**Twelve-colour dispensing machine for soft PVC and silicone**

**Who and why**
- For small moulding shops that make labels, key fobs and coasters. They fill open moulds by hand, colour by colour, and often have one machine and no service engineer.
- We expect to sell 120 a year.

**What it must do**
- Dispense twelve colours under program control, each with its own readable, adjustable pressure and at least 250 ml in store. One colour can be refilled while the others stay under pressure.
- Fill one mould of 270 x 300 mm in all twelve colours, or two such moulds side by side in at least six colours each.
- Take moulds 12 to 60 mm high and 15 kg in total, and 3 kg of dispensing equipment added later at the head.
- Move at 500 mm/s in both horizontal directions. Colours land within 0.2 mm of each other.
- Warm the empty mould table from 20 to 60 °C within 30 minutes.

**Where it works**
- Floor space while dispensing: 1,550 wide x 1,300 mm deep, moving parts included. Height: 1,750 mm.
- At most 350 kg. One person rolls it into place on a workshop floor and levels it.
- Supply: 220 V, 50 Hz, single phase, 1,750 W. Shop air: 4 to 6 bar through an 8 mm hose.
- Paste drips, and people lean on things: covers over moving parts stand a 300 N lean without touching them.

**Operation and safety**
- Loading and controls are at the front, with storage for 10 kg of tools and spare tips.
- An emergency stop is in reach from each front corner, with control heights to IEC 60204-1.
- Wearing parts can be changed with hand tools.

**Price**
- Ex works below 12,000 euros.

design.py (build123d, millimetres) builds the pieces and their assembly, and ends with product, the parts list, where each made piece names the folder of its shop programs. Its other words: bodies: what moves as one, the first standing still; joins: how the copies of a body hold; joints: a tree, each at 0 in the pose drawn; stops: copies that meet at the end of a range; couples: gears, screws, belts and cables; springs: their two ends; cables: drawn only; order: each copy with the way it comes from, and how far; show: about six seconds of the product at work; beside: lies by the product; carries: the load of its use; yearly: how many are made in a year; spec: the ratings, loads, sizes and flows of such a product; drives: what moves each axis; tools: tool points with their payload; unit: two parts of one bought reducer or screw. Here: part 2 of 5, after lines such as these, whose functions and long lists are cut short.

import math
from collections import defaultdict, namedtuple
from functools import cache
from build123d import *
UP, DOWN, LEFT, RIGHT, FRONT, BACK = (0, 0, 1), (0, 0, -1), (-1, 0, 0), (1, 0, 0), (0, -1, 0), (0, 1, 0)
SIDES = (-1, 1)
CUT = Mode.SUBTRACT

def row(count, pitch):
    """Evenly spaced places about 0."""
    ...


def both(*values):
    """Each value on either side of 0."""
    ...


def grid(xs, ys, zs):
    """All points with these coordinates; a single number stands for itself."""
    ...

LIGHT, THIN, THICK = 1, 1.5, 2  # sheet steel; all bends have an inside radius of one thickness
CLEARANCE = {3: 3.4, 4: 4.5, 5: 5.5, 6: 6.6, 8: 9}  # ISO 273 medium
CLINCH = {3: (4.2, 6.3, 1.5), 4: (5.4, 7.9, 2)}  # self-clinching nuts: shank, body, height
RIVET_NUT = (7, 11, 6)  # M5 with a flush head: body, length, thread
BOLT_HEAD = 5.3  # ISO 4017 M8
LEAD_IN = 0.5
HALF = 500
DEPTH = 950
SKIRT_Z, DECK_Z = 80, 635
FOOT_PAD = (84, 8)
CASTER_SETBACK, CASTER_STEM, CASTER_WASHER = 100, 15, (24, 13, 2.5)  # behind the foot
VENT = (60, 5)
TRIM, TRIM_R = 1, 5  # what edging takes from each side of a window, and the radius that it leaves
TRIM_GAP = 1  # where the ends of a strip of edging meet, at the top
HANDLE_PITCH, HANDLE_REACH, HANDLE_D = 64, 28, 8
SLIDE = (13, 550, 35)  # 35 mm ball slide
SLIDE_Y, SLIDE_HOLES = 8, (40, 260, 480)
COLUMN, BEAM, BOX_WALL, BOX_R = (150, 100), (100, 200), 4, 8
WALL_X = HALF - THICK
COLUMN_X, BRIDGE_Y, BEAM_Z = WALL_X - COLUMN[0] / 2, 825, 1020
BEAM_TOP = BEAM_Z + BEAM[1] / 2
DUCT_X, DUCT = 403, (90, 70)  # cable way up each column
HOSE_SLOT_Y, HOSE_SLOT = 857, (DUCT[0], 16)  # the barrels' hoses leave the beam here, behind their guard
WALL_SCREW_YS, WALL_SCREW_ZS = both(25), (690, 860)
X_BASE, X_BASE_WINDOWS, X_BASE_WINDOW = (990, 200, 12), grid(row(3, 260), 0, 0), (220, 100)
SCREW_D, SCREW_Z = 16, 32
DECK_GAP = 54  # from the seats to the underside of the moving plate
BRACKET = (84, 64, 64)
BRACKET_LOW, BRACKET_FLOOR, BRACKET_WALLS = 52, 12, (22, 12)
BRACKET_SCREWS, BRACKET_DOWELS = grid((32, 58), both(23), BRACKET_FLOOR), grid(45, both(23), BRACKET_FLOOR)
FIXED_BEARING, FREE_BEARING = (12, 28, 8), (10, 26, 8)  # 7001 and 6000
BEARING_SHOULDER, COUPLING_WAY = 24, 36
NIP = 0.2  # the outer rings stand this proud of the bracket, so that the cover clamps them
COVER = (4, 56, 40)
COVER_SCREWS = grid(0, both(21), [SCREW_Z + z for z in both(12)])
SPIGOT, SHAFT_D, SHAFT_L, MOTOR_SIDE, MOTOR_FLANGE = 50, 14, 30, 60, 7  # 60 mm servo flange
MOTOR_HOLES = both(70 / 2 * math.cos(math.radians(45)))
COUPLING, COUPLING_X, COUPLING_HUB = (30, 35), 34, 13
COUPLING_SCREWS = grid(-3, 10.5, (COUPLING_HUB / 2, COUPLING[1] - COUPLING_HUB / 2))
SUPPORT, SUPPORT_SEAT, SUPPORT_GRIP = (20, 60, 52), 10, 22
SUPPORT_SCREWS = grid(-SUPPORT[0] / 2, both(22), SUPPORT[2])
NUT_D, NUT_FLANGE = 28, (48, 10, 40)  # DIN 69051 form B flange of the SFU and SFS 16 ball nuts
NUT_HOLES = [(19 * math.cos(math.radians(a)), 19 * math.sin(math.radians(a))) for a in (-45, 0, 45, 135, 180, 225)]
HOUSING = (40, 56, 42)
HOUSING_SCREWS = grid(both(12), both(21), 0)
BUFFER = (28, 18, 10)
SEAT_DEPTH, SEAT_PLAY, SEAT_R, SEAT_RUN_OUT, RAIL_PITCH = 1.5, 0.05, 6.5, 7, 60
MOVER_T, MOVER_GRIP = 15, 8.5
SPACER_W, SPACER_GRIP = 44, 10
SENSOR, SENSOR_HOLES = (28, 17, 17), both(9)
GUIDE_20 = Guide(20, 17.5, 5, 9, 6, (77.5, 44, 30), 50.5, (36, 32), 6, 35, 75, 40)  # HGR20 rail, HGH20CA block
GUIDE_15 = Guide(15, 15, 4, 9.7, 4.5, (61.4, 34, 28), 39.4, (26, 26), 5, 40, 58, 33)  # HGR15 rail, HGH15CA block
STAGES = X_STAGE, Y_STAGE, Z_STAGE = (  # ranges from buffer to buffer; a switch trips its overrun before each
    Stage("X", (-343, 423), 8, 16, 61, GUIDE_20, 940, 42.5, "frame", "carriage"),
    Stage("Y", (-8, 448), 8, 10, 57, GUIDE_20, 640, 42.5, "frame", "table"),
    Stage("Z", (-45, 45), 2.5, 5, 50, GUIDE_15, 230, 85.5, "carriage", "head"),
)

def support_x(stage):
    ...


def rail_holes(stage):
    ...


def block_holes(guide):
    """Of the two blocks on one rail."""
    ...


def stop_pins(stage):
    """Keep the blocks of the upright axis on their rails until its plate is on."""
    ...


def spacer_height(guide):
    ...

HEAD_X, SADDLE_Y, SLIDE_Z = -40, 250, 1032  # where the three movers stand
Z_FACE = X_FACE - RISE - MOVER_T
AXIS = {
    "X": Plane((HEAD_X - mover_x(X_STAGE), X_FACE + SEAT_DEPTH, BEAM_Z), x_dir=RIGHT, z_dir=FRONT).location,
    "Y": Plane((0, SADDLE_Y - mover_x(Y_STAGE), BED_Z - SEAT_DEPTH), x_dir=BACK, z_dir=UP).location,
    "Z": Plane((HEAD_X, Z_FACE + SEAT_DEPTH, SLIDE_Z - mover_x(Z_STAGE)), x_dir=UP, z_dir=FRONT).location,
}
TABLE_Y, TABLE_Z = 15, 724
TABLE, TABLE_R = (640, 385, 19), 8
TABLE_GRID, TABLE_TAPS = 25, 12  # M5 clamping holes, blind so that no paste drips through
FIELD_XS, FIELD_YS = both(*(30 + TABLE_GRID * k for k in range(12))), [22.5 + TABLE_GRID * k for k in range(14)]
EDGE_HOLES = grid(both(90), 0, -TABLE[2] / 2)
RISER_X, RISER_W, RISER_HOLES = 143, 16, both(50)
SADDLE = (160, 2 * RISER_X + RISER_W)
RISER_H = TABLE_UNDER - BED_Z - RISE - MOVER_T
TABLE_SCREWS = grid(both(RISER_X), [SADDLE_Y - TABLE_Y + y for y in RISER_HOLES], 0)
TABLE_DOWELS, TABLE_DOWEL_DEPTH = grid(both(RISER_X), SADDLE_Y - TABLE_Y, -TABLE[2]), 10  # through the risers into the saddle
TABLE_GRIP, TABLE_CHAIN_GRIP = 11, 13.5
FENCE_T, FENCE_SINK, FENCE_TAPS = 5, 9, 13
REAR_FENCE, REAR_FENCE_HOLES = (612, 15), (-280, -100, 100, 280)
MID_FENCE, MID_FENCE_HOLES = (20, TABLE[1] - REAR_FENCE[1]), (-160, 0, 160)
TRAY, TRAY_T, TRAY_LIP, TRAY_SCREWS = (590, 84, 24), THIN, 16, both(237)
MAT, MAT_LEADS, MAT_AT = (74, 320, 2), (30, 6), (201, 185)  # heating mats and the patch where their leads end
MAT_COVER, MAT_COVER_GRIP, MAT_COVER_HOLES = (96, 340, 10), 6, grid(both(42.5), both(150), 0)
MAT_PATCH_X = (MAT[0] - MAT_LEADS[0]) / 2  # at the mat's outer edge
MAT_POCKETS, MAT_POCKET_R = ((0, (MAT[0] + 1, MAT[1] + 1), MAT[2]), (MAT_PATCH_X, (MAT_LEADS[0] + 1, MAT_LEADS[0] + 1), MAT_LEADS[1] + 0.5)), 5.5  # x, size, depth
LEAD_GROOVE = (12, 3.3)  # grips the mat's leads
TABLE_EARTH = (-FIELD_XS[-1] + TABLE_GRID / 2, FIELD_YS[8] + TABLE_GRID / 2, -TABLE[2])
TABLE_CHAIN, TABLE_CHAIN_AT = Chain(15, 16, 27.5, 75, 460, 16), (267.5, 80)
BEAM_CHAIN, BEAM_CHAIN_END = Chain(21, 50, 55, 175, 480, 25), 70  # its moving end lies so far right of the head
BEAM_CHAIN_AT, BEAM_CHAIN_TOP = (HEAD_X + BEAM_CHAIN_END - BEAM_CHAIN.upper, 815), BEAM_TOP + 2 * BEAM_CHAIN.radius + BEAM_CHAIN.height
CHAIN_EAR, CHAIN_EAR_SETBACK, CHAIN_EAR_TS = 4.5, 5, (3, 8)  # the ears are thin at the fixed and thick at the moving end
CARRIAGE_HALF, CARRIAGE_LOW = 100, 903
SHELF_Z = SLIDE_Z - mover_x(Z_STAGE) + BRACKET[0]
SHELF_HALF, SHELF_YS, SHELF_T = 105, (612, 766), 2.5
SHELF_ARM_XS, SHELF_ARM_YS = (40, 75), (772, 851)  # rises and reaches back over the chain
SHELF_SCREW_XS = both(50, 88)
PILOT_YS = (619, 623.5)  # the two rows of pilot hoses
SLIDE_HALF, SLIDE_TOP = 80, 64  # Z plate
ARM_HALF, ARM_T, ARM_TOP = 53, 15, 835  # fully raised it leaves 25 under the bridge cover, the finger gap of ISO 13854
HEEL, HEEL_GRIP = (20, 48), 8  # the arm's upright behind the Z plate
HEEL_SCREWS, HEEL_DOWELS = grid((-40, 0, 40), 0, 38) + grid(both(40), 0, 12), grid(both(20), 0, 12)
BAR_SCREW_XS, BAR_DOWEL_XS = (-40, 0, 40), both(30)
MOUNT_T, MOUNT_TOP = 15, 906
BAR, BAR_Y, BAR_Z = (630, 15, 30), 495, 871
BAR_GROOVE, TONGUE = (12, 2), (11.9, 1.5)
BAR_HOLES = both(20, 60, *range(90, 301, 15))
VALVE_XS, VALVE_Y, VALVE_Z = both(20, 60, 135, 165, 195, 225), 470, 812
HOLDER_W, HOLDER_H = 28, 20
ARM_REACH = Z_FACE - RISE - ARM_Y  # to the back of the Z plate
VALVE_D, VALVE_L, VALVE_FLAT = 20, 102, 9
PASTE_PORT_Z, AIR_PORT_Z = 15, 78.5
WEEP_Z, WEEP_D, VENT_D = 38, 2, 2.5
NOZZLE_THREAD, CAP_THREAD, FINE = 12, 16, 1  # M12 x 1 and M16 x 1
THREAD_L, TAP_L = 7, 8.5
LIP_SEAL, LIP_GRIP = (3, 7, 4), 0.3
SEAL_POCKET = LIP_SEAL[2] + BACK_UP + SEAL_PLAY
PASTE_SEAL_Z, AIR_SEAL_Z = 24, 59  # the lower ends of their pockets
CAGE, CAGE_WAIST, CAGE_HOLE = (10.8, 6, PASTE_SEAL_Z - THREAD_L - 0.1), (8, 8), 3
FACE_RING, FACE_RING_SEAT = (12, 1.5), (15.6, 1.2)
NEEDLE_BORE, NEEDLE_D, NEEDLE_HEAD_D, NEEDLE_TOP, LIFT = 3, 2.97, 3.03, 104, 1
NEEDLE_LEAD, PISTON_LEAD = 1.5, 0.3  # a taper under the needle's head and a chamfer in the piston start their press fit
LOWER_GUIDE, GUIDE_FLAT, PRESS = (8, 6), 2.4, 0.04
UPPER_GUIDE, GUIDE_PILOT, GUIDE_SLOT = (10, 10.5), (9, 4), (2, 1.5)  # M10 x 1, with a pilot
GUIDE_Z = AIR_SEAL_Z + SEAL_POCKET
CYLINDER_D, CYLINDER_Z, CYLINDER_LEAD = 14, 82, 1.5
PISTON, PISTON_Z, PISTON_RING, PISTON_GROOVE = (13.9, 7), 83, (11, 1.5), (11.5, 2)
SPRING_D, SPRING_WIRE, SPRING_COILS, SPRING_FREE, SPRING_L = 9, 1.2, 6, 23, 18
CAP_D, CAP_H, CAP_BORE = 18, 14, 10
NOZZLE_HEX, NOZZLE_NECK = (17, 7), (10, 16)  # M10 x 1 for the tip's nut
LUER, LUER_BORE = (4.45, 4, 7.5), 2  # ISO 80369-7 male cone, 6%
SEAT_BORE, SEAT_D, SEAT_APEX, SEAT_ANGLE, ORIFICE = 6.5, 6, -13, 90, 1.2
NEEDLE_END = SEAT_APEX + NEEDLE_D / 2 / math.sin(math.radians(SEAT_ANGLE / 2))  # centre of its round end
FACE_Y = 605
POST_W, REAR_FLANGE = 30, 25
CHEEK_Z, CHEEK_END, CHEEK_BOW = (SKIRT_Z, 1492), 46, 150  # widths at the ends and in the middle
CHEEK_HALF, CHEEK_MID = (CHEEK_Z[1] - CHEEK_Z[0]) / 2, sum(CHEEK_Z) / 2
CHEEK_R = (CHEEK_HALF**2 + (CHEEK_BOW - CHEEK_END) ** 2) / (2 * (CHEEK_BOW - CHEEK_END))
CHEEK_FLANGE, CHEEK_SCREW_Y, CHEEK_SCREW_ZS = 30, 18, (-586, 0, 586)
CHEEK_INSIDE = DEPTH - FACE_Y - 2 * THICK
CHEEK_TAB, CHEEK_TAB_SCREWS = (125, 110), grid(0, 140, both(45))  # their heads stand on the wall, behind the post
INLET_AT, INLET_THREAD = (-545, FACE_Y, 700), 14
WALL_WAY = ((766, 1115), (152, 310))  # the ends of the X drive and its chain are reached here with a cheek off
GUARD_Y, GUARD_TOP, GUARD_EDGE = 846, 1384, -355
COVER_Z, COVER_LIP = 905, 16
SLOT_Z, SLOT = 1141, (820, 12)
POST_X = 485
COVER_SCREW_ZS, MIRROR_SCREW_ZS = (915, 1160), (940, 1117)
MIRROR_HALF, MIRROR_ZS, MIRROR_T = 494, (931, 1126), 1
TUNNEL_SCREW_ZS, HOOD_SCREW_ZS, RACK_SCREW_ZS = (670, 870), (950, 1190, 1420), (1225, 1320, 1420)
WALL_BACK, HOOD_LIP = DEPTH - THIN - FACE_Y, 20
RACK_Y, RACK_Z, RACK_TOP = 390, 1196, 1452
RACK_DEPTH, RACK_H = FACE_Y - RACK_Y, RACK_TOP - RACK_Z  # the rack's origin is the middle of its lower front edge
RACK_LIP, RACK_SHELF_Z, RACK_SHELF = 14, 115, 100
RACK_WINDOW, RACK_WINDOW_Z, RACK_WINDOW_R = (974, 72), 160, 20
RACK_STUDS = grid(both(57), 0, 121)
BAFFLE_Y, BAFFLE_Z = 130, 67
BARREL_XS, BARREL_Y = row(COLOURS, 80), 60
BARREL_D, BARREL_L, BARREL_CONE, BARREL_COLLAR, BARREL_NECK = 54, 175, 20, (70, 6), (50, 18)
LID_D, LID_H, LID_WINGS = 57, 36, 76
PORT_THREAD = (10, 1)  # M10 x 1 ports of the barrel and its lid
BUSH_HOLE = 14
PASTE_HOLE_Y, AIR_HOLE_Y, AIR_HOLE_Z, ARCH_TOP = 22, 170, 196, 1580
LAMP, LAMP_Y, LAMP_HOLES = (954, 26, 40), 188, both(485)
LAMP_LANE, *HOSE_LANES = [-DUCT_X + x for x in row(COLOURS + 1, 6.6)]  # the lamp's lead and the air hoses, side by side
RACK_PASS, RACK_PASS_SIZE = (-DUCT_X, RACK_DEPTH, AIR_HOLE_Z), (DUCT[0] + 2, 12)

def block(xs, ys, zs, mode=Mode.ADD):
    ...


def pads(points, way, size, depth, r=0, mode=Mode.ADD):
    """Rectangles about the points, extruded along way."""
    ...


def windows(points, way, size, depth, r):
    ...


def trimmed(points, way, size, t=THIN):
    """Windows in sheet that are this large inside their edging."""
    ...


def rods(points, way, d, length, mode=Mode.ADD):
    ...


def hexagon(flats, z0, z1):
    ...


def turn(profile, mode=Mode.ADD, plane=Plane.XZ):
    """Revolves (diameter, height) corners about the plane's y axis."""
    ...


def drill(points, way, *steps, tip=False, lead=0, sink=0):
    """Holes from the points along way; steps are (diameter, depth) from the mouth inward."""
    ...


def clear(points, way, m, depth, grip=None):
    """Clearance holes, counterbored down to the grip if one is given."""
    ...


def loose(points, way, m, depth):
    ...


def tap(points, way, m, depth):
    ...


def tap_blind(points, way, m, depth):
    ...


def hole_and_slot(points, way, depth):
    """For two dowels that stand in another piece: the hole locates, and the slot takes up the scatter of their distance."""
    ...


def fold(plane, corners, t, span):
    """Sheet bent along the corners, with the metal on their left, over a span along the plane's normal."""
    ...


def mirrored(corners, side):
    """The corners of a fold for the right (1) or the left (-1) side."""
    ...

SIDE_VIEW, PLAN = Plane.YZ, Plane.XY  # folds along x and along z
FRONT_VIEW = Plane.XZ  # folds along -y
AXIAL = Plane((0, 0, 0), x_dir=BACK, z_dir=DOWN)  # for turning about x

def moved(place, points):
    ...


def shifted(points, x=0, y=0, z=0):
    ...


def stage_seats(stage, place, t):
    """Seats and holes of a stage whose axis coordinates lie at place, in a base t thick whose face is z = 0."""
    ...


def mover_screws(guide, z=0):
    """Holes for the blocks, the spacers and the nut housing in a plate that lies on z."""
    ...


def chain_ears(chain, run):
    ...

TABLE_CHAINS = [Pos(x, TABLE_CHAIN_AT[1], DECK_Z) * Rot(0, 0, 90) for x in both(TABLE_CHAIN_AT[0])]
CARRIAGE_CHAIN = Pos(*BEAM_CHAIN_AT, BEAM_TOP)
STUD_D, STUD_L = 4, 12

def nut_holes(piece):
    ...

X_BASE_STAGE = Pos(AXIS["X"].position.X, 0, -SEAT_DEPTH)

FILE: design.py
def make_beam():
    with BuildPart() as beam:
        with BuildSketch(SIDE_VIEW):
            RectangleRounded(*BEAM, BOX_R)
            RectangleRounded(*(size - 2 * BOX_WALL for size in BEAM), BOX_R - BOX_WALL, mode=CUT)
        extrude(amount=WALL_X, both=True)
        windows(grid(both(DUCT_X), 0, -BEAM[1] / 2), UP, DUCT, BOX_WALL, 6)
        windows([(DUCT_X, 0, BEAM[1] / 2)], DOWN, DUCT, BOX_WALL, 6)
        windows([(-DUCT_X, HOSE_SLOT_Y - BRIDGE_Y, BEAM[1] / 2)], DOWN, HOSE_SLOT, BOX_WALL, 6)
        tap(shifted(moved(CARRIAGE_CHAIN, chain_ears(BEAM_CHAIN, BEAM_CHAIN.lower)), 0, -BRIDGE_Y, -BEAM_Z), DOWN, 3, BOX_WALL)
    return beam.part


def make_x_base():
    with BuildPart() as base:
        pads([(0, 0, 0)], DOWN, X_BASE[:2], X_BASE[2], 5)
        windows(X_BASE_WINDOWS, DOWN, X_BASE_WINDOW, X_BASE[2], 15)
        stage_seats(X_STAGE, X_BASE_STAGE, X_BASE[2])
    return base.part


# ================================================================ Drive train
def make_motor_bracket():
    with BuildPart() as bracket:
        length, width, height = BRACKET
        bearing_wall, motor_wall = BRACKET_WALLS[0], length - BRACKET_WALLS[1]
        with BuildSketch(FRONT_VIEW):
            Polygon((NIP, 0), (length, 0), (length, height), (motor_wall, height), (motor_wall, BRACKET_FLOOR),
                    (bearing_wall, BRACKET_FLOOR), (bearing_wall, BRACKET_LOW), (NIP, BRACKET_LOW), align=None)
        extrude(amount=width / 2, both=True)
        drill([(NIP, 0, SCREW_Z)], RIGHT, (FIXED_BEARING[1], 2 * FIXED_BEARING[2] - NIP), (BEARING_SHOULDER, bearing_wall), lead=LEAD_IN)
        drill([(length, 0, SCREW_Z)], LEFT, (SPIGOT, 4), (COUPLING_WAY, BRACKET_WALLS[1]), lead=LEAD_IN)
        tap_blind(shifted(COVER_SCREWS, NIP), RIGHT, 4, 10)
        tap_blind(grid(length, MOTOR_HOLES, SCREW_Z + MOTOR_HOLES[0]), LEFT, 5, 11)
        tap(grid(length, MOTOR_HOLES, SCREW_Z + MOTOR_HOLES[1]), LEFT, 5, BRACKET_WALLS[1])
        clear(BRACKET_SCREWS, DOWN, 6, BRACKET_FLOOR)
        hole_and_slot(shifted(BRACKET_DOWELS, z=-BRACKET_FLOOR), UP, BRACKET_FLOOR)
    return bracket.part


def make_bearing_cover():
    with BuildPart() as cover:
        pads([(0, 0, 0)], LEFT, COVER[1:], COVER[0], 4)
        drill([(0, 0, 0)], LEFT, (22, COVER[0]))
        clear(shifted(COVER_SCREWS, z=-SCREW_Z), LEFT, 4, COVER[0])
    return cover.part


def make_end_support():
    with BuildPart() as support:
        length, width, height = SUPPORT
        block((-length, 0), both(width / 2), (0, height))
        drill([(-length, 0, SCREW_Z)], RIGHT, (FREE_BEARING[1], SUPPORT_SEAT), (BUFFER[1], length), lead=LEAD_IN)
        clear(SUPPORT_SCREWS, DOWN, 6, height, SUPPORT_GRIP)
    return support.part


def make_nut_housing():
    """Origin: on the screw's axis."""
    with BuildPart() as housing:
        length, width, height = HOUSING
        top = DECK_GAP - SCREW_Z
        block(both(length / 2), both(width / 2), (top - height, top))
        drill([(length / 2, 0, 0)], LEFT, (NUT_D, length), lead=LEAD_IN)
        tap_blind([(length / 2, y, z) for y, z in NUT_HOLES], LEFT, 5, 12)
        tap_blind(shifted(HOUSING_SCREWS, z=top), DOWN, 5, 10)
    return housing.part


def make_spacer(guide=GUIDE_20):
    """Screwed to its moving plate on the bench."""
    with BuildPart() as spacer:
        pads([(0, 0, 0)], UP, (2 * guide.spread + guide.holes[0] + 16, SPACER_W if guide.m == 5 else guide.block[1] + 4), spacer_height(guide), 3)
        clear(shifted(block_holes(guide)), UP, guide.m, spacer_height(guide))
        clear(grid(both(guide.spread), 0, 0), UP, 5, spacer_height(guide), SPACER_GRIP)
    return spacer.part


def make_z_spacer():
    return make_spacer(GUIDE_15)


SADDLE_DOWELS = grid(0, both(RISER_X), MOVER_T)


def make_saddle():
    with BuildPart() as saddle:
        pads([(0, 0, 0)], UP, SADDLE, MOVER_T, 3)
        mover_screws(GUIDE_20)
        tap(grid(RISER_HOLES, both(RISER_X), MOVER_T), DOWN, 6, MOVER_T)
        drill(SADDLE_DOWELS, DOWN, (6, MOVER_T), lead=LEAD_IN)
    return saddle.part


def make_riser():
    with BuildPart() as riser:
        pads([(0, 0, 0)], UP, (SADDLE[0], RISER_W), RISER_H, 3)
        clear(grid(RISER_HOLES, 0, 0), UP, 6, RISER_H)
        drill([(0, 0, 0)], UP, (6, RISER_H), lead=LEAD_IN)
    return riser.part


CARRIAGE_STAGE = Pos(0, AXIS["Z"].position.Z - BEAM_Z, -SEAT_DEPTH) * Rot(0, 0, 90)


def make_carriage():
    """Rides on X and is the base of Z. Its front face is z = 0, and y points up."""
    with BuildPart() as carriage:
        top = SHELF_Z - BEAM_Z
        block(both(CARRIAGE_HALF), (CARRIAGE_LOW - BEAM_Z, top), (-MOVER_T, 0))
        stage_seats(Z_STAGE, CARRIAGE_STAGE, MOVER_T)
        mover_screws(GUIDE_20, -MOVER_T)
        drill(moved(CARRIAGE_STAGE, stop_pins(Z_STAGE)), DOWN, (6, MOVER_T), lead=LEAD_IN)
        tap_blind(grid(SHELF_SCREW_XS, top, -MOVER_T / 2), FRONT, 4, 11)
    return carriage.part


def make_shelf():
    """On top of the carriage: carries the solenoids and the chain's end, and guides the pilot hoses."""
    with BuildPart() as shelf:
        block(both(SHELF_HALF), SHELF_YS, (0, SHELF_T))
        fillet(shelf.edges().filter_by(Axis.Z), 5)
        (upright, end), roof, screw_y = SHELF_ARM_YS, BEAM_CHAIN_TOP - SHELF_Z, AXIS["Z"].position.Y - SCREW_Z
        fold(SIDE_VIEW, [(SHELF_YS[1] - 10, 0), (upright + SHELF_T, 0), (upright + SHELF_T, roof), (end, roof)], SHELF_T, SHELF_ARM_XS)
        windows([(0, screw_y, 0)], UP, (BRACKET[1] + 2, BRACKET[2] + 2), SHELF_T, 2)
        windows([(0, screw_y + SCREW_Z, 0)], UP, (46, 32), SHELF_T, 2)  # passes over the motor's plugs
        windows([(0, sum(PILOT_YS) / 2, 0)], UP, (34, 12), SHELF_T, 4)
        clear(grid(SHELF_SCREW_XS, Z_FACE + MOVER_T / 2, 0), UP, 4, SHELF_T)
        nut_holes("Shelf")
        clear([(x - HEAD_X, y, roof) for x, y, _ in moved(CARRIAGE_CHAIN, chain_ears(BEAM_CHAIN, BEAM_CHAIN.upper))], UP, 3, SHELF_T)
    return shelf.part


def on_z_plate(points):
    """Where holes of the arm's heel meet the back of the Z plate."""
    return [(ARM_TOP - SLIDE_Z + z, x, 0) for x, _, z in points]


def make_z_plate():
    with BuildPart() as plate:
        low, neck = ARM_TOP - SLIDE_Z, -SLIDE_TOP - 50
        half = [(SLIDE_TOP, SLIDE_HALF), (-SLIDE_TOP, SLIDE_HALF), (neck, ARM_HALF), (low, ARM_HALF)]
        with BuildSketch() as outline:
            Polygon(*half, *((x, -y) for x, y in half[::-1]), align=None)
            fillet([v for v in outline.vertices() if v.X > low + 1], 10)
        extrude(amount=MOVER_T, dir=UP)
        mover_screws(GUIDE_15)
        tap(on_z_plate(HEEL_SCREWS), UP, 6, MOVER_T)
        drill(on_z_plate(HEEL_DOWELS), UP, (6, MOVER_T), lead=LEAD_IN)
    return plate.part


def make_arm():
    """Reaches forward under the bridge cover, with the bar's seat in front and a heel behind the Z plate. Origin: its front face, at the height of the arm's top."""
    with BuildPart() as arm:
        back, top, bar = ARM_REACH + HEEL[0], MOUNT_TOP - ARM_TOP, BAR_Z - ARM_TOP
        with BuildSketch(SIDE_VIEW):
            Polygon((0, -ARM_T), (back, -ARM_T), (back, HEEL[1]), (ARM_REACH, HEEL[1]), (ARM_REACH, 0), (MOUNT_T, 0), (MOUNT_T, top), (0, top), align=None)
        extrude(amount=ARM_HALF, both=True)
        clear(shifted(HEEL_SCREWS, y=back), FRONT, 6, HEEL[0], HEEL_GRIP)
        hole_and_slot(shifted(HEEL_DOWELS, y=back), FRONT, HEEL[0])
        tap(grid(BAR_SCREW_XS, 0, bar), BACK, 5, MOUNT_T)
        drill(grid(BAR_DOWEL_XS, 0, bar), BACK, (6, MOUNT_T), lead=LEAD_IN)
        drill(grid([x for x in BAR_HOLES if abs(x) < ARM_HALF], 0, bar), BACK, (9, MOUNT_T))
    return arm.part


# ================================================================ Table
def make_table():
    with BuildPart() as table:
        with BuildSketch():
            with Locations((0, TABLE[1] / 2)):
                RectangleRounded(*TABLE[:2], TABLE_R)
        extrude(amount=TABLE[2], dir=DOWN)
        tap_blind(grid(FIELD_XS, FIELD_YS, 0), DOWN, 5, TABLE_TAPS)
        clear(TABLE_SCREWS, DOWN, 6, TABLE[2], TABLE_GRIP)
        clear(table_chain_holes(), DOWN, 3, TABLE[2], TABLE_CHAIN_GRIP)
        tap_blind(fence_holes(), DOWN, 4, FENCE_TAPS)
        tap_blind([TABLE_EARTH, *mat_cover_holes()], UP, 4, TABLE_TAPS)
        drill(TABLE_DOWELS, UP, (6, TABLE_DOWEL_DEPTH), tip=True, lead=LEAD_IN)
        tap_blind(EDGE_HOLES, BACK, 8, 10)
    return table.part


MATS = [Pos(side * MAT_AT[0], MAT_AT[1], -TABLE[2]) * Rot(0, 0, 90 - 90 * side) for side in SIDES]


def mat_cover_holes():
    return [hole for place in MATS for hole in moved(place, MAT_COVER_HOLES)]


def make_mat_cover():
    """Shuts a heating mat in against the table, insulates it and grips its leads"""
    with BuildPart() as cover:
        width, _, thick = MAT_COVER
        pads([(0, 0, 0)], DOWN, MAT_COVER[:2], thick, 3)
        for x, size, depth in MAT_POCKETS:
            windows([(x, 0, 0)], DOWN, size, depth, MAT_POCKET_R)
        block((MAT_PATCH_X, width), both(LEAD_GROOVE[0] / 2), (-LEAD_GROOVE[1], 0), CUT)
        clear(shifted(MAT_COVER_HOLES, z=-thick), UP, 4, thick, MAT_COVER_GRIP)
    return cover.part


def fence_holes():
    return grid(REAR_FENCE_HOLES, TABLE[1] - REAR_FENCE[1] / 2, 0) + shifted(grid(0, MID_FENCE_HOLES, 0), y=MID_FENCE[1] / 2)


def table_chain_holes():
    return [(x, y - TABLE_Y, 0) for place in TABLE_CHAINS for x, y, _ in moved(place, chain_ears(TABLE_CHAIN, TABLE_CHAIN.upper))]


def make_rear_fence():
    with BuildPart() as fence:
        pads([(0, 0, 0)], UP, REAR_FENCE, FENCE_T)
        drill(grid(REAR_FENCE_HOLES, 0, FENCE_T), DOWN, (CLEARANCE[4], FENCE_T), sink=FENCE_SINK)
        tap(grid(TRAY_SCREWS, 0, FENCE_T), DOWN, 3, FENCE_T)
    return fence.part


def make_middle_fence():
    with BuildPart() as fence:
        pads([(0, 0, 0)], UP, MID_FENCE, FENCE_T)
        drill(grid(0, MID_FENCE_HOLES, FENCE_T), DOWN, (CLEARANCE[4], FENCE_T), sink=FENCE_SINK)
    return fence.part


def make_purge_tray():
    """Hangs on the rear fence and holds a paper liner. Origin: the middle of the fence's upper rear edge."""
    with BuildPart() as tray:
        half, width, low = TRAY[0] / 2, TRAY[1], -TRAY[2]
        fold(SIDE_VIEW, [(2 - TRAY_LIP, 0), (TRAY_T, 0), (TRAY_T, low), (width, low), (width, 0)], TRAY_T, both(half - 2 * TRAY_T))
        fold(FRONT_VIEW, [(-half, 0), (-half, low), (half, low), (half, 0)], TRAY_T, (-1 - 3 * TRAY_T, 1 + 2 * TRAY_T - width))
        clear(grid(TRAY_SCREWS, -REAR_FENCE[1] / 2, 0), UP, 3, TRAY_T)
    return tray.part


# ================================================================ Valve bar
def make_valve_bar():
    with BuildPart() as bar:
        block(both(BAR[0] / 2), (0, BAR[1]), both(BAR[2] / 2))
        block(both(BAR[0] / 2), (0, BAR_GROOVE[1]), both(BAR_GROOVE[0] / 2), CUT)
        clear(grid(BAR_HOLES, 0, 0), BACK, 4, BAR[1])
        clear(grid(BAR_SCREW_XS, 0, 0), BACK, 5, BAR[1], 7.5)
        hole_and_slot(grid(BAR_DOWEL_XS, BAR_GROOVE[1], 0), BACK, BAR[1])
    return bar.part


def make_valve_holder():
    """Its tongue sits in the bar's groove; a set screw holds the valve, which slides 5 either way to level its tip."""
    with BuildPart() as holder:
        back = BAR_Y - VALVE_Y
        with BuildSketch():
            Circle(HOLDER_W / 2)
            Rectangle(HOLDER_W, back, align=(Align.CENTER, Align.MIN))
        extrude(amount=HOLDER_H / 2, both=True)
        block(both(HOLDER_W / 2), (back, back + TONGUE[1]), both(TONGUE[0] / 2))
        drill([(0, 0, HOLDER_H / 2)], DOWN, (VALVE_D, HOLDER_H), lead=LEAD_IN)
        tap([(0, -HOLDER_W / 2, 0)], BACK, 4, HOLDER_W + back)
    return holder.part


# ================================================================ Needle valve
VALVE_OUTSIDE = [(VALVE_D - 1.05, 0), (VALVE_D - 0.05, 0.5), (VALVE_D - 0.05, VALVE_L - 0.5), (VALVE_D - 1.05, VALVE_L)]
PASTE_SIDE = [(FACE_RING_SEAT[0], FACE_RING_SEAT[1]), (NOZZLE_THREAD, TAP_L), (NOZZLE_THREAD - FINE, PASTE_SEAL_Z), (LIP_SEAL[1], PASTE_SEAL_Z + SEAL_POCKET)]
AIR_SIDE = [(CAP_THREAD, TAP_L), (CAP_THREAD - FINE, TAP_L + 2), (CYLINDER_D, VALVE_L - CYLINDER_Z),
            (UPPER_GUIDE[0] + 0.2, VALVE_L - GUIDE_Z - UPPER_GUIDE[1]), (UPPER_GUIDE[0], VALVE_L - GUIDE_Z - GUIDE_PILOT[1]),
            (GUIDE_PILOT[0], VALVE_L - GUIDE_Z), (LIP_SEAL[1], VALVE_L - AIR_SEAL_Z)]
NEEDLE_WAY, PORT_FLAT = 4.5, 12


def make_valve_body():
    with BuildPart() as body:
        turn([(0, 0), *VALVE_OUTSIDE, (0, VALVE_L)])
        drill([(0, 0, 0)], UP, *PASTE_SIDE, (NEEDLE_WAY, VALVE_L))
        drill([(0, 0, VALVE_L)], DOWN, *AIR_SIDE)
        core, mouth = AIR_SIDE[1][0], VALVE_L - AIR_SIDE[1][1]
        turn([(0, mouth), (core, mouth), (CYLINDER_D, mouth - CYLINDER_LEAD), (0, mouth - CYLINDER_LEAD)], CUT)  # leads the piston's ring in
        for side, z in ((-1, PASTE_PORT_Z), (1, AIR_PORT_Z)):
            block(both(VALVE_D / 2), (side * VALVE_FLAT, side * VALVE_D), (z - PORT_FLAT / 2, z + PORT_FLAT / 2), CUT)
            tap([(0, side * VALVE_FLAT, z)], (0, -side, 0), 5, VALVE_FLAT)
        drill([(0, VALVE_D / 2, WEEP_Z)], FRONT, (WEEP_D, VALVE_D / 2))  # weep hole between the seals
    return body.part


def stub(d, length=THREAD_L):
    """A fine thread that points up from z = 0, with its relief and chamfer."""
    return [(d - 1.5, 0), (d - 1.5, 1.5), (d, 1.5), (d, length - 0.7), (d - 1.4, length)]


NECK_THREAD = [(d, -NOZZLE_HEX[1] - z) for d, z in stub(NOZZLE_NECK[0], NOZZLE_NECK[1] - NOZZLE_HEX[1])[::-1]]
NOZZLE_NOSE = [(LUER[1], -NOZZLE_NECK[1] - LUER[2]), (LUER[0], -NOZZLE_NECK[1]), *NECK_THREAD]


def make_nozzle():
    with BuildPart() as nozzle:
        hexagon(NOZZLE_HEX[0], -NOZZLE_HEX[1], 0)
        end = NOZZLE_NOSE[0][1]
        turn([(0, end), *NOZZLE_NOSE, *stub(NOZZLE_THREAD), (0, THREAD_L)])
        rise = lambda d: SEAT_APEX + d / 2 / math.tan(math.radians(SEAT_ANGLE / 2))
        shoulder = THREAD_L - LOWER_GUIDE[1]
        turn([(0, end), (ORIFICE, end), (ORIFICE, rise(ORIFICE)), (SEAT_D, rise(SEAT_D)), (SEAT_BORE, rise(SEAT_D)), (SEAT_BORE, shoulder),
              (LOWER_GUIDE[0], shoulder), (LOWER_GUIDE[0], THREAD_L - 0.3), (LOWER_GUIDE[0] + 0.6, THREAD_L), (0, THREAD_L)], CUT)  # the seat is coined with a 3 mm bearing ball on a circle of 2.1
        drill([(0, 0, end)], UP, (LUER_BORE, LUER[2] - 0.5), tip=True)
    return nozzle.part


def bush(size):
    d, length = size[0] + PRESS, size[1]
    return [(d - 0.6, 0), (d, 0.3), (d, length - 0.3), (d - 0.6, length)]


GUIDE_OUTSIDE = [(GUIDE_PILOT[0] - 0.63, 0), (GUIDE_PILOT[0] - 0.03, 0.3), (GUIDE_PILOT[0] - 0.03, GUIDE_PILOT[1]),
                 *((d, GUIDE_PILOT[1] + z) for d, z in stub(UPPER_GUIDE[0], UPPER_GUIDE[1] - GUIDE_PILOT[1]))]


def make_upper_guide():
    """Screws down on the mouth of the air seal's pocket, and comes out with a screwdriver when the seal is changed"""
    with BuildPart() as guide:
        d, length = UPPER_GUIDE
        turn([(NEEDLE_BORE, 0), *GUIDE_OUTSIDE, (NEEDLE_BORE, length)])
        block(both(d), both(GUIDE_SLOT[0] / 2), (length - GUIDE_SLOT[1], length), CUT)
    return guide.part


def make_lower_guide():
    """Three flats let the paste pass"""
    with BuildPart() as guide:
        turn([(NEEDLE_BORE, 0), *bush(LOWER_GUIDE), (NEEDLE_BORE, LOWER_GUIDE[1])])
        with PolarLocations(GUIDE_FLAT, 3):
            Box(*[LOWER_GUIDE[0]] * 3, align=(Align.MIN, Align.CENTER, Align.MIN), mode=CUT)
    return guide.part


CAGE_PORT = PASTE_PORT_Z - THREAD_L


def make_seal_cage():
    """Keeps the paste seal and the lower guide in their seats, and drops out with the nozzle off; paste comes in by its waist"""
    with BuildPart() as cage:
        (d, bore, length), (waist, width) = CAGE, CAGE_WAIST
        low, high = CAGE_PORT - width / 2, CAGE_PORT + width / 2
        turn([(bore, 0), (d - 0.6, 0), (d, 0.3), (d, low), (waist, low), (waist, high), (d, high), (d, length - 0.3), (d - 0.6, length), (bore, length)])
        drill([(0, -d / 2, CAGE_PORT)], BACK, (CAGE_HOLE, d))
    return cage.part


def make_needle():
    """Its round end shuts on the seat; the thicker head is pressed into the piston"""
    with BuildPart() as needle:
        turn([(0, NEEDLE_END), (NEEDLE_D, NEEDLE_END), (NEEDLE_D, PISTON_Z - NEEDLE_LEAD), (NEEDLE_HEAD_D, PISTON_Z),
              (NEEDLE_HEAD_D, NEEDLE_TOP - 0.3), (NEEDLE_HEAD_D - 0.6, NEEDLE_TOP), (0, NEEDLE_TOP)])
        with Locations((0, 0, NEEDLE_END)):
            Sphere(NEEDLE_D / 2)
    return needle.part


def make_piston():
    with BuildPart() as piston:
        (d, length), (root, width) = PISTON, PISTON_GROOVE
        low, high = (length - width) / 2, (length + width) / 2
        turn([(NEEDLE_BORE, 0), (d - 0.6, 0), (d, 0.3), (d, low), (root, low), (root, high), (d, high), (d, length - 0.3), (d - 0.6, length),
              (NEEDLE_BORE + 2 * PISTON_LEAD, length), (NEEDLE_BORE, length - PISTON_LEAD)])
    return piston.part


def make_valve_spring():
    """6.4 N/mm: shuts the needle with 32 N and takes 38 N to lift; drawn as the tube that it fills"""
    with BuildPart() as spring:
        rods([(0, 0, 0)], UP, SPRING_D, SPRING_L)
        rods([(0, 0, 0)], UP, SPRING_D - 2 * SPRING_WIRE, SPRING_L, CUT)
    return spring.part

CAP_CEILING = PISTON_Z + PISTON[1] + SPRING_L - VALVE_L


def make_valve_cap():
    with BuildPart() as cap:
        turn([(0, -THREAD_L), *((d, -z) for d, z in stub(CAP_THREAD)[::-1]), (CAP_D, 0), (CAP_D, CAP_H - 1), (CAP_D - 2, CAP_H), (0, CAP_H)])
        drill([(0, 0, -THREAD_L)], UP, (CAP_BORE, THREAD_L + CAP_CEILING), (5, THREAD_L + CAP_H))
        drill([(0, CAP_D / 2, CAP_CEILING / 2)], FRONT, (VENT_D, CAP_D / 2))  # vent, and hold for a pin spanner
    return cap.part


# ================================================================ Bridge housing and cheeks
def make_side_wall(side):
    """Its front flange is the post beside the tunnel. Origin: its outer face, at the front, on the floor."""
    with BuildPart() as wall:
        back, top, inward = WALL_BACK, RACK_TOP - THIN, (-side, 0, 0)
        fold(PLAN, mirrored([(-POST_W, 0), (0, 0), (0, back / 2)], side), THICK, (DECK_Z, top))
        fold(PLAN, mirrored([(0, back / 2), (0, back), (-REAR_FLANGE, back)], side), THICK, (DECK_Z, top - THICK))
        block((0, -side * THICK), (2 * THICK, back - 2 * THICK), (DECK_Z, CHEEK_Z[1]))
        nut_holes("Left wall" if side < 0 else "Right wall")
        loose(grid(side * (POST_X - HALF), 0, RACK_SCREW_ZS), BACK, 4, THICK)
        loose(grid(0, [BRIDGE_Y - FACE_Y + y for y in WALL_SCREW_YS], WALL_SCREW_ZS), inward, 4, THICK)
        loose(grid(0, (CHEEK_SCREW_Y, DEPTH - FACE_Y - CHEEK_SCREW_Y), [CHEEK_MID + z for z in CHEEK_SCREW_ZS[1:]]), inward, 4, THICK)
        loose(shifted(CHEEK_TAB_SCREWS, z=CHEEK_MID), inward, 4, THICK)
        (y, z), size = WALL_WAY
        windows([(0, y - FACE_Y, z)], inward, size, THICK, 8)
    return wall.part


def make_left_wall():
    return make_side_wall(-1)


def make_right_wall():
    return make_side_wall(1)


def make_hose_guard():
    """Welded to the left wall: the barrels' hoses rise behind it and lie on it, out of the carriage's way"""
    with BuildPart() as guard:
        fold(SIDE_VIEW, [(GUARD_Y + THIN, BEAM_TOP + 2), (GUARD_Y + THIN, GUARD_TOP), (FACE_Y + 10, GUARD_TOP)], THIN, (-WALL_X, GUARD_EDGE))
    return guard.part


def make_cheek_plate(inlet=False):
    """Front or back of a cheek. Origin: the middle of its straight inner edge."""
    with BuildPart() as plate:
        with BuildSketch(FRONT_VIEW):
            with BuildLine():
                Polyline((CHEEK_END, CHEEK_HALF), (2 * THICK, CHEEK_HALF), (2 * THICK, -CHEEK_HALF), (CHEEK_END, -CHEEK_HALF))
                ThreePointArc((CHEEK_END, -CHEEK_HALF), (CHEEK_BOW, 0), (CHEEK_END, CHEEK_HALF))
            make_face()
        extrude(amount=THICK, dir=BACK)
        fold(PLAN, [(0, CHEEK_FLANGE), (0, 0), (3 * THICK, 0)], THICK, both(CHEEK_HALF - THIN))
        nut_holes("Cheek plate")
        if inlet:
            drill([(-INLET_AT[0] - HALF, 0, CHEEK_MID - INLET_AT[2])], BACK, (INLET_THREAD + 0.5, THICK))
    return plate.part


def make_cheek_inlet_plate():
    return make_cheek_plate(inlet=True)


CHEEK_ANGLE = math.degrees(math.asin((CHEEK_HALF - THIN) / CHEEK_R))


def make_cheek_skin():
    with BuildPart() as skin:
        with BuildSketch(FRONT_VIEW):
            with BuildLine():
                outer, inner = (CenterArc((CHEEK_BOW - CHEEK_R, 0), r, -CHEEK_ANGLE, 2 * CHEEK_ANGLE) for r in (CHEEK_R, CHEEK_R - THIN))
                Line(outer @ 0, inner @ 0)
                Line(outer @ 1, inner @ 1)
            make_face()
        extrude(amount=CHEEK_INSIDE, dir=BACK)
    return skin.part


def make_cheek_tab():
    """Butt-welded to the flange of a cheek's front and dressed flush, for the two screws in the tunnel's wall"""
    with BuildPart() as tab:
        block((0, THICK), (CHEEK_FLANGE, CHEEK_FLANGE + CHEEK_TAB[0]), both(CHEEK_TAB[1] / 2))
        nut_holes("Cheek tab")
    return tab.part


def make_cheek_cap():
    with BuildPart() as cap:
        block((0, CHEEK_END), (0, CHEEK_INSIDE), both(THIN / 2))
    return cap.part


def make_bridge_cover():
    with BuildPart() as cover:
        block(both(WALL_X), (-THIN, 0), (COVER_Z + 2 * THIN, RACK_Z - 1))
        fold(SIDE_VIEW, [(-THIN, COVER_Z + 10), (-THIN, COVER_Z), (COVER_LIP - THIN, COVER_Z)], THIN, both(HALF - POST_W - 2))
        trimmed([(0, 0, SLOT_Z)], FRONT, SLOT)
        loose(grid(both(POST_X), 0, COVER_SCREW_ZS + MIRROR_SCREW_ZS), FRONT, 4, THIN)
        nut_holes("Bridge cover")
    return cover.part


def make_mirror_plate():
    with BuildPart() as plate:
        low, high = MIRROR_ZS
        pads([(0, 0, (low + high) / 2)], FRONT, (2 * MIRROR_HALF, high - low), MIRROR_T, 6)
        loose(grid(both(POST_X), 0, MIRROR_SCREW_ZS), FRONT, 4, MIRROR_T)
        loose([(0, 0, MIRROR_SCREW_ZS[1])], FRONT, 3, MIRROR_T)
    return plate.part


def make_tunnel_plate():
    with BuildPart() as plate:
        block(both(WALL_X - 0.5), (0, THIN), (DECK_Z, COVER_Z - 1))
        loose(grid(both(POST_X), 0, TUNNEL_SCREW_ZS), BACK, 4, THIN)
    return plate.part


def make_hood():
    """Top and back of the bridge; a lip stiffens its front edge, whose ends lie on the posts"""
    with BuildPart() as hood:
        half, lip_half, front = WALL_X - 0.5, HALF - POST_W - 2, 0.5 - WALL_BACK
        lip = front + THICK
        fold(SIDE_VIEW, [(THIN, COVER_Z), (THIN, RACK_TOP), (lip + 3 * THIN, RACK_TOP)], THIN, both(half))
        fold(SIDE_VIEW, [(lip + 4 * THIN, RACK_TOP), (lip, RACK_TOP), (lip, RACK_TOP - HOOD_LIP)], THIN, both(lip_half))
        for side in SIDES:
            block((side * (lip_half + 2), side * half), (front, lip + 4 * THIN), (RACK_TOP - THIN, RACK_TOP))
        loose(grid(both(POST_X), 0, HOOD_SCREW_ZS), BACK, 4, THIN)
        windows(grid(row(6, 80), 0, [1340 + z for z in row(3, 16)]), BACK, VENT, THIN, 2)
    return hood.part


# ================================================================ Barrel rack
def make_rack_face():
    with BuildPart() as face:
        fold(SIDE_VIEW, [(RACK_DEPTH, RACK_H), (0, RACK_H), (0, RACK_SHELF_Z), (RACK_SHELF, RACK_SHELF_Z)], THIN, both(WALL_X))
        windows([(0, 0, RACK_WINDOW_Z)], BACK, RACK_WINDOW, THIN, RACK_WINDOW_R)
        drill(grid(BARREL_XS, BARREL_Y, RACK_H), DOWN, (BARREL_D + 1, RACK_H))
        drill(grid(BARREL_XS, AIR_HOLE_Y, RACK_H), DOWN, (BUSH_HOLE, THIN))
        clear(RACK_STUDS, BACK, 3, THIN)  # for a hose clip
    return face.part


def make_rack_tray():
    with BuildPart() as tray:
        fold(SIDE_VIEW, [(0, RACK_LIP), (0, 0), (RACK_DEPTH, 0), (RACK_DEPTH, RACK_H - THIN)], THICK, both(WALL_X))
        drill(grid(BARREL_XS, PASTE_HOLE_Y, 0), UP, (BUSH_HOLE, THICK))
        trimmed([RACK_PASS], FRONT, RACK_PASS_SIZE, THICK)
        drill([(LAMP_LANE, LAMP_Y, 0)], UP, (BUSH_HOLE, THICK))
        nut_holes("Rack tray")
    return tray.part


def make_rack_baffle():
    with BuildPart() as baffle:
        fold(SIDE_VIEW, [(RACK_DEPTH - THICK, BAFFLE_Z), (BAFFLE_Y, BAFFLE_Z), (BAFFLE_Y, THICK)], THIN, both(WALL_X))
        drill([(LAMP_LANE, LAMP_Y, BAFFLE_Z)], DOWN, (BUSH_HOLE, THIN))
    return baffle.part


def make_rack_end():
    with BuildPart() as end:
        pads([(0, RACK_DEPTH / 2, RACK_H / 2)], RIGHT, (RACK_DEPTH, RACK_H), THICK, 3)
    return end.part


# ================================================================ Bought: fasteners
def shank(m, length):
    end = min(0.12 * m, 0.6)
    return [(0, -length), (m - 2 * end, -length), (m, end - length)]


def socket(flats, top, depth):
    with BuildSketch(Plane.XY.offset(top)) as key:
        RegularPolygon(flats / 2, 6, major_radius=False)
    extrude(key.sketch, depth, dir=DOWN, mode=CUT)


def make_cap_screw(m, length):
    """ISO 4762."""
    head, key = {3: (5.5, 2.5), 4: (7, 3), 5: (8.5, 4), 6: (10, 5), 8: (13, 6)}[m]
    with BuildPart() as screw:
        turn([*shank(m, length), (m, 0), (head, 0), (head, 0.9 * m), (head - 0.2 * m, m), (0, m)])
        socket(key, m, 0.55 * m)
    return screw.part


def make_button_screw(m, length):
    """ISO 7380."""
    head, height, key = 1.9 * m, 0.55 * m, {3: 2, 4: 2.5, 5: 3}[m]
    with BuildPart() as screw:
        turn([*shank(m, length), (m, 0), (head, 0), (head, 0.15 * height), (0.85 * head, 0.5 * height), (0.45 * head, height), (0, height)])
        socket(key, height, 0.6 * height)
    return screw.part


def make_countersunk_screw():
    """ISO 10642 M4 x 16."""
    with BuildPart() as screw:
        turn([*shank(4, 16), (4, -2.48), (8.96, 0), (0, 0)])
        socket(2.5, 0, 1.8)
    return screw.part


def make_bolt():
    """ISO 4017 M8 x 25."""
    with BuildPart() as bolt:
        turn([*shank(8, 25), (8, 0), (0, 0)])
        hexagon(13, 0, BOLT_HEAD)
    return bolt.part


def make_set_screw():
    """ISO 4026 M4 x 4."""
    with BuildPart() as screw:
        turn([*shank(4, 4), (4, 0), (0, 0)])
        socket(2, 0, 1.5)
    return screw.part


def make_thumb_screw():
    """DIN 653 M3 x 6."""
    with BuildPart() as screw:
        turn([*shank(3, 6), (3, 0), (11, 0), (12, 0.5), (12, 2), (11, 2.5), (0, 2.5)])
    return screw.part


def make_nut(thread, flats, height, corners=6):
    with BuildPart() as nut:
        with BuildSketch():
            RegularPolygon(flats / 2, corners, major_radius=False)
            Circle(thread / 2, mode=CUT)
        extrude(amount=height)
    return nut.part


def make_ring(outside, bore, height):
    with BuildPart() as ring:
        turn([(bore, 0), (outside, 0), (outside, height), (bore, height)])
    return ring.part


def make_nylon_nut():
    """ISO 10511 M4."""
    with BuildPart() as nut:
        hexagon(7, 0, 3.2)
        turn([(0, 3.2), (6.6, 3.2), (5.6, 5), (0, 5)])
        drill([(0, 0, 0)], UP, (4, 5))
    return nut.part


def make_clinch_nut(m):
    with BuildPart() as nut:
        shank_d, d, height = CLINCH[m]
        turn([(m, -0.9), (shank_d, -0.9), (shank_d, 0), (d, 0), (d, height), (m, height)])
    return nut.part


def make_stud():
    with BuildPart() as stud:
        turn([(0, 0), (STUD_D, 0), (STUD_D, STUD_L - 0.5), (STUD_D - 1, STUD_L), (0, STUD_L)])
    return stud.part


def make_rivet_nut():
    """Drawn without the bulge that setting raises behind the wall"""
    with BuildPart() as nut:
        d, length, threaded = RIVET_NUT
        turn([(5.4, 0), (d, 0), (d, -length), (5, -length), (5, threaded - length), (5.4, threaded - length)])
    return nut.part


def make_dowel(d, length):
    """ISO 2338."""
    with BuildPart() as dowel:
        turn([(0, 0), (0.8 * d, 0), (d, 0.1 * d), (d, length - 0.1 * d), (0.8 * d, length), (0, length)])
    return dowel.part


def make_o_ring(bore, cord):
    with BuildPart() as ring:
        Torus((bore + cord) / 2, cord / 2)
    return ring.part


def make_e_clip():
    """DIN 6799, size 8."""
    with BuildPart() as clip:
        turn([(8, 0), (16, 0), (16, 1), (8, 1)])
        block((0, 8), both(3.3), (0, 1), CUT)
    return clip.part


def make_grommet(d, t):
    with BuildPart() as grommet:
        turn([(d - 5, 1.5), (d + 4, 1.5), (d + 4, 0), (d, 0), (d, -t), (d + 1.4, -t), (d, -t - 2), (d - 5, -t - 2)])
    return grommet.part


def make_trim(window, t=THIN):
    """Nylon edging, over which hoses and leads pass"""
    with BuildPart() as trim:
        for y, depth, beyond in ((0, t, 0), (-t, 0.8, 2), (0.8, 0.8, 0.6)):
            grown = TRIM + beyond
            pads([(0, y, 0)], FRONT, [size + 2 * grown for size in window], depth, TRIM_R + grown)
        windows([(0, t, 0)], FRONT, window, 3 * t, TRIM_R)
        block(both(TRIM_GAP / 2), both(2 * t), (0, window[1]), CUT)
    return trim.part


# ================================================================ Bought: feet and drawer
def make_foot():
    with BuildPart() as foot:
        d, pad = FOOT_PAD
        turn([(0, pad), (d - 6, pad), (d - 6, pad + 4), (40, 40), (26, 44), (26, 50), (16, 50), (16, 114), (14, 115), (0, 115)])
    return foot.part


def make_foot_pad():
    with BuildPart() as pad:
        d, height = FOOT_PAD
        turn([(0, 0), (d, 0), (d, height - 2), (d - 4, height), (0, height)])
    return pad.part


CASTER_AXLE = (0, 16, -49.5)


def make_caster():
    """Lifted 3 clear of the floor by the feet"""
    with BuildPart() as fork:
        turn([(0, CASTER_STEM), (11, CASTER_STEM), (12, CASTER_STEM - 0.5), (12, 0), (40, 0), (44, -4), (44, -14), (0, -14)])
        with BuildSketch(SIDE_VIEW):
            Polygon((-16, -14), (16, -14), (26, -52), (16, -60), (6, -56), align=None)
        extrude(amount=20, both=True)
        block(both(17), (-30, 40), (-65, -17), CUT)
        rods(shifted([CASTER_AXLE], -20), RIGHT, 8, 40)
    return fork.part


def make_caster_wheel():
    with BuildPart() as wheel:
        turn([(8.2, -16), (44, -16), (50, -13), (50, 13), (44, 16), (8.2, 16)], plane=AXIAL)
    return wheel.part


def make_handle():
    with BuildPart() as handle:
        half = HANDLE_PITCH / 2
        with BuildLine() as path:
            FilletPolyline((-half, 0), (-half, -HANDLE_REACH), (half, -HANDLE_REACH), (half, 0), radius=12)
        with BuildSketch(Plane(path.line @ 0, z_dir=path.line % 0)):
            Circle(HANDLE_D / 2)
        sweep()
        tap(grid(both(half), 0, 0), FRONT, 4, 9)
    return handle.part


def make_slide_channel():
    """The fixed member of a drawer slide: x = 0 lies on the hanger, and it stands out toward -x"""
    with BuildPart() as channel:
        thick, length, height = SLIDE
        block((-thick + 2, 0), (0, length), both(height / 2))
        block((-thick, -5), (0, length), both(height / 2 - 4), CUT)
        block((-9, -5), (0, length), both(height / 2 - 2), CUT)
        tap(grid(0, SLIDE_HOLES, 0), LEFT, 4, 5)
    return channel.part


def make_slide_runner():
    with BuildPart() as runner:
        thick, length, height = SLIDE
        block((-thick, -5.1), (0, length), both(height / 2 - 4.1))
        block((-8.9, -5.1), (0, length), both(height / 2 - 2.1))
        tap(grid(-thick, [y + 30 for y in SLIDE_HOLES], 0), RIGHT, 4, 7)
    return runner.part


# ================================================================ Bought: drive train
def make_rail(stage):
    with BuildPart() as rail:
        guide = stage.guide
        pads([(0, 0, 0)], UP, (stage.rail, guide.width), guide.height)
        for side in SIDES:
            block(both(stage.rail / 2), (side * guide.width, side * (guide.width / 2 - 2)), (guide.height - 10, guide.height - 5), CUT)
        drill(grid(rail_holes(stage), 0, guide.height), DOWN, (2 * guide.m - 0.5, guide.height - guide.grip), (guide.hole, guide.height))
    return rail.part


def make_guide_block(guide):
    with BuildPart() as runner:
        length, width, height = guide.block
        block(both(guide.steel / 2), both(width / 2), (4.5, height))
        block(both(length / 2), both(width / 2 - 0.5), (4.5, height - 1))
        block(both(length), both(guide.width / 2 + 0.03), (0, guide.height + 0.03), CUT)
        for side in SIDES:
            block(both(length / 2), (side * (guide.width / 2 + 1), side * (guide.width / 2 - 1.97)), (guide.height - 9.97, guide.height - 5.03))
        tap_blind(grid(both(guide.holes[0] / 2), both(guide.holes[1] / 2), height), DOWN, guide.m, guide.tapped)
    return runner.part


JOURNAL_END, COUPLING_END, FREE_END = 32, 49, 3


def make_ball_screw(stage):
    """With the standard ends: 12 with M12 x 1 and 10 at the motor, 10 with a clip groove at the far end."""
    with BuildPart() as screw:
        fixed, (free, _, width) = FIXED_BEARING[0], FREE_BEARING
        end = support_x(stage) - SUPPORT[0]
        turn([(0, end - FREE_END), (free - 1, end - FREE_END), (free, end - FREE_END + 0.5), (free, end - 1.05), (8, end - 1.05), (8, end), (free, end), (free, end + width),
              (SCREW_D - 1, end + width), (SCREW_D, end + width + 0.5), (SCREW_D, 0), (fixed, 0), (fixed, JOURNAL_END - 0.5), (fixed - 1, JOURNAL_END),
              (free, JOURNAL_END), (free, COUPLING_END - 0.5), (free - 1, COUPLING_END), (0, COUPLING_END)], plane=AXIAL)
    return screw.part


def make_ball_nut(stage):
    with BuildPart() as nut:
        d, thick, flats = NUT_FLANGE
        seat = HOUSING[0] / 2
        tail, bore, body = seat + thick - stage.nut, SCREW_D + 0.1, NUT_D - 0.03
        turn([(bore, tail), (body - 1, tail), (body, tail + 0.5), (body, seat), (d, seat), (d, seat + thick), (bore, seat + thick)], plane=AXIAL)
        block(both(stage.nut), both(d), both(flats / 2), Mode.INTERSECT)
        clear([(seat, y, z) for y, z in NUT_HOLES], RIGHT, 5, thick)
    return nut.part


def make_inner_ring(bearing):
    bore, outside, width = bearing
    return make_ring(bore + 0.32 * (outside - bore), bore, width)


def make_outer_ring(bearing):
    bore, outside, width = bearing
    return make_ring(outside, bore + 0.325 * (outside - bore), width)


def make_lock_nut():
    with BuildPart() as nut:
        rods([(0, 0, 0)], UP, 17, 7)
        hexagon(19, 7, 15)
        drill([(0, 0, 0)], UP, (FIXED_BEARING[0], 15))
    return nut.part


def make_coupling():
    with BuildPart() as coupling:
        d, length = COUPLING
        low, high = COUPLING_HUB, length - COUPLING_HUB
        turn([(FREE_BEARING[0], 0), (d - 1, 0), (d, 0.5), (d, low), (d - 6, low), (d - 6, low + 2), (d, low + 2), (d, high - 2), (d - 6, high - 2), (d - 6, high), (d, high),
              (d, length - 0.5), (d - 1, length), (SHAFT_D, length), (SHAFT_D, length / 2), (FREE_BEARING[0], length / 2)])
        for hub in ((0, low + 2), (high - 2, length)):
            block(both(0.5), (0, d), hub, CUT)
        drill(COUPLING_SCREWS, LEFT, (6, d))
        drill(COUPLING_SCREWS, RIGHT, (CLEARANCE[3], 3), (3, d))
    return coupling.part


def motor_plugs(length):
    """Where the power and the encoder lead leave, along y."""
    return [(length - 50, MOTOR_SIDE / 2 + 14, -12), (length - 15, MOTOR_SIDE / 2 + 14, 12)]


def make_motor(length):
    with BuildPart() as motor:
        side = MOTOR_SIDE
        pads([(0, 0, 0)], RIGHT, (side, side), length - 28, 5)
        pads([(length - 28, 0, 0)], RIGHT, (side - 4, side - 4), 28, 14)
        windows(grid(MOTOR_FLANGE, both(side / 2), both(side / 2)), RIGHT, (23, 23), length, 5)
        rods([(0, 0, 0)], LEFT, SPIGOT - 0.03, 3)
        pads(motor_plugs(length), FRONT, (20, 14), 18, 2)
        drill([(-3, 0, 0)], RIGHT, (SHAFT_D + 0.1, 24))
        clear(grid(0, MOTOR_HOLES, MOTOR_HOLES), RIGHT, 5, MOTOR_FLANGE)
    return motor.part


def make_motor_shaft():
    with BuildPart() as shaft:
        turn([(0, -SHAFT_L), (SHAFT_D - 1, -SHAFT_L), (SHAFT_D, 0.5 - SHAFT_L), (SHAFT_D, 20.9), (0, 20.9)], plane=AXIAL)
    return shaft.part


def make_sensor():
    with BuildPart() as sensor:
        pads([(0, 0, 0)], UP, SENSOR[:2], SENSOR[2], 1)
        clear(grid(SENSOR_HOLES, 0, 0), UP, 3, SENSOR[2])
    return sensor.part


@cache
def chain_links(chain):
    with BuildPart() as links:
        height, width, r, wall = chain.height, chain.width, chain.radius, 2
        centre = height / 2 + r
        for inset, mode in ((0, Mode.ADD), (wall, CUT)):
            with BuildSketch(FRONT_VIEW):
                with Locations((0, centre)):
                    Circle(centre - inset)
                    Circle(r - height / 2 + inset, mode=CUT)
                    Rectangle(2 * centre, 3 * centre, align=(Align.MIN, Align.CENTER), mode=CUT)
                for run, z in ((chain.lower, centre - r), (chain.upper, centre + r)):
                    with Locations((0, z)):
                        Rectangle(run, height - 2 * inset, align=(Align.MIN, Align.CENTER))
            extrude(amount=width / 2 - inset, both=True, mode=mode)
        links_at = [Pos(x, 0, z) for run, z in ((chain.lower, centre - r), (chain.upper, centre + r)) for x in range(chain.pitch // 2, run - 15, chain.pitch)]
        links_at += [Pos(0, 0, centre) * Rot(0, -angle, 0) * Pos(0, 0, r) for angle in (18, 54, 90)]
        with Locations(*links_at):
            Box(chain.pitch / 2, width - 2 * wall, height + 4, mode=CUT)
            Cylinder(height / 7, width + 2, rotation=(90, 0, 0), mode=CUT)
        fixed, moving = CHAIN_EAR_TS
        for run, z, thick, hole in ((chain.lower, 0, fixed, CLEARANCE[3]), (chain.upper, 2 * centre - moving, moving, 3)):
            ears = shifted(chain_ears(chain, run), z=z)
            pads(ears, UP, (2 * CHAIN_EAR_SETBACK, 2 * CHAIN_EAR + 1), thick)
            drill(ears, UP, (hole, thick))
    return links.part


def make_chain_run(chain):
    """The run of a cable chain that lies still; its links roll over one by one"""
    with BuildPart() as run:
        add(chain_links(chain))
        split(bisect_by=Plane.XY.offset(chain.height), keep=Keep.BOTTOM)
    return run.part


def make_chain_loop(chain):
    """The loop and the run that travel with the mover"""
    with BuildPart() as loop:
        add(chain_links(chain))
        split(bisect_by=Plane.XY.offset(chain.height + 0.2), keep=Keep.TOP)
    return loop.part


def make_heating_mat():
    with BuildPart() as mat:
        pads([(0, 0, 0)], DOWN, MAT[:2], MAT[2], 6)
        pads([(MAT_PATCH_X, 0, 0)], DOWN, (MAT_LEADS[0], MAT_LEADS[0]), MAT_LEADS[1], 6)
    return mat.part


# ================================================================ Bought: paste and air
def make_barrel():
    with BuildPart() as barrel:
        d, (collar, rim), (neck, high), port = BARREL_D, BARREL_COLLAR, BARREL_NECK, PORT_THREAD[0]
        shoulder = BARREL_CONE - BARREL_L
        turn([(port, -BARREL_L), (16, -BARREL_L), (16, 5 - BARREL_L), (d - 12, shoulder - 7), (d, shoulder + 3), (d, 0), (collar, 0), (collar, rim), (neck, rim),
              (neck, rim + high), (neck - 6, rim + high), (neck - 6, 0), (d - 4, -6), (d - 4, shoulder + 4), (d - 14, shoulder - 5), (port, 8 - BARREL_L)])
    return barrel.part


LID_RING = (45, 2)
LID_LOW, LID_CEILING = BARREL_COLLAR[1] + 0.5, sum((BARREL_COLLAR[1], BARREL_NECK[1])) + 0.8 * LID_RING[1]
LID_TOP = BARREL_COLLAR[1] + LID_H


def make_barrel_lid():
    with BuildPart() as lid:
        pads([(0, 0, LID_LOW)], UP, (LID_WINGS, 12), 16, 4)
        turn([(0, LID_LOW), (LID_D, LID_LOW), (LID_D, LID_TOP - 8), (LID_D - 6, LID_TOP - 3), (24, LID_TOP), (0, LID_TOP)])
        drill([(0, 0, LID_LOW)], UP, (BARREL_NECK[0], LID_CEILING - LID_LOW), (PORT_THREAD[0], LID_H))
    return lid.part


COUPLER_TOP = 24
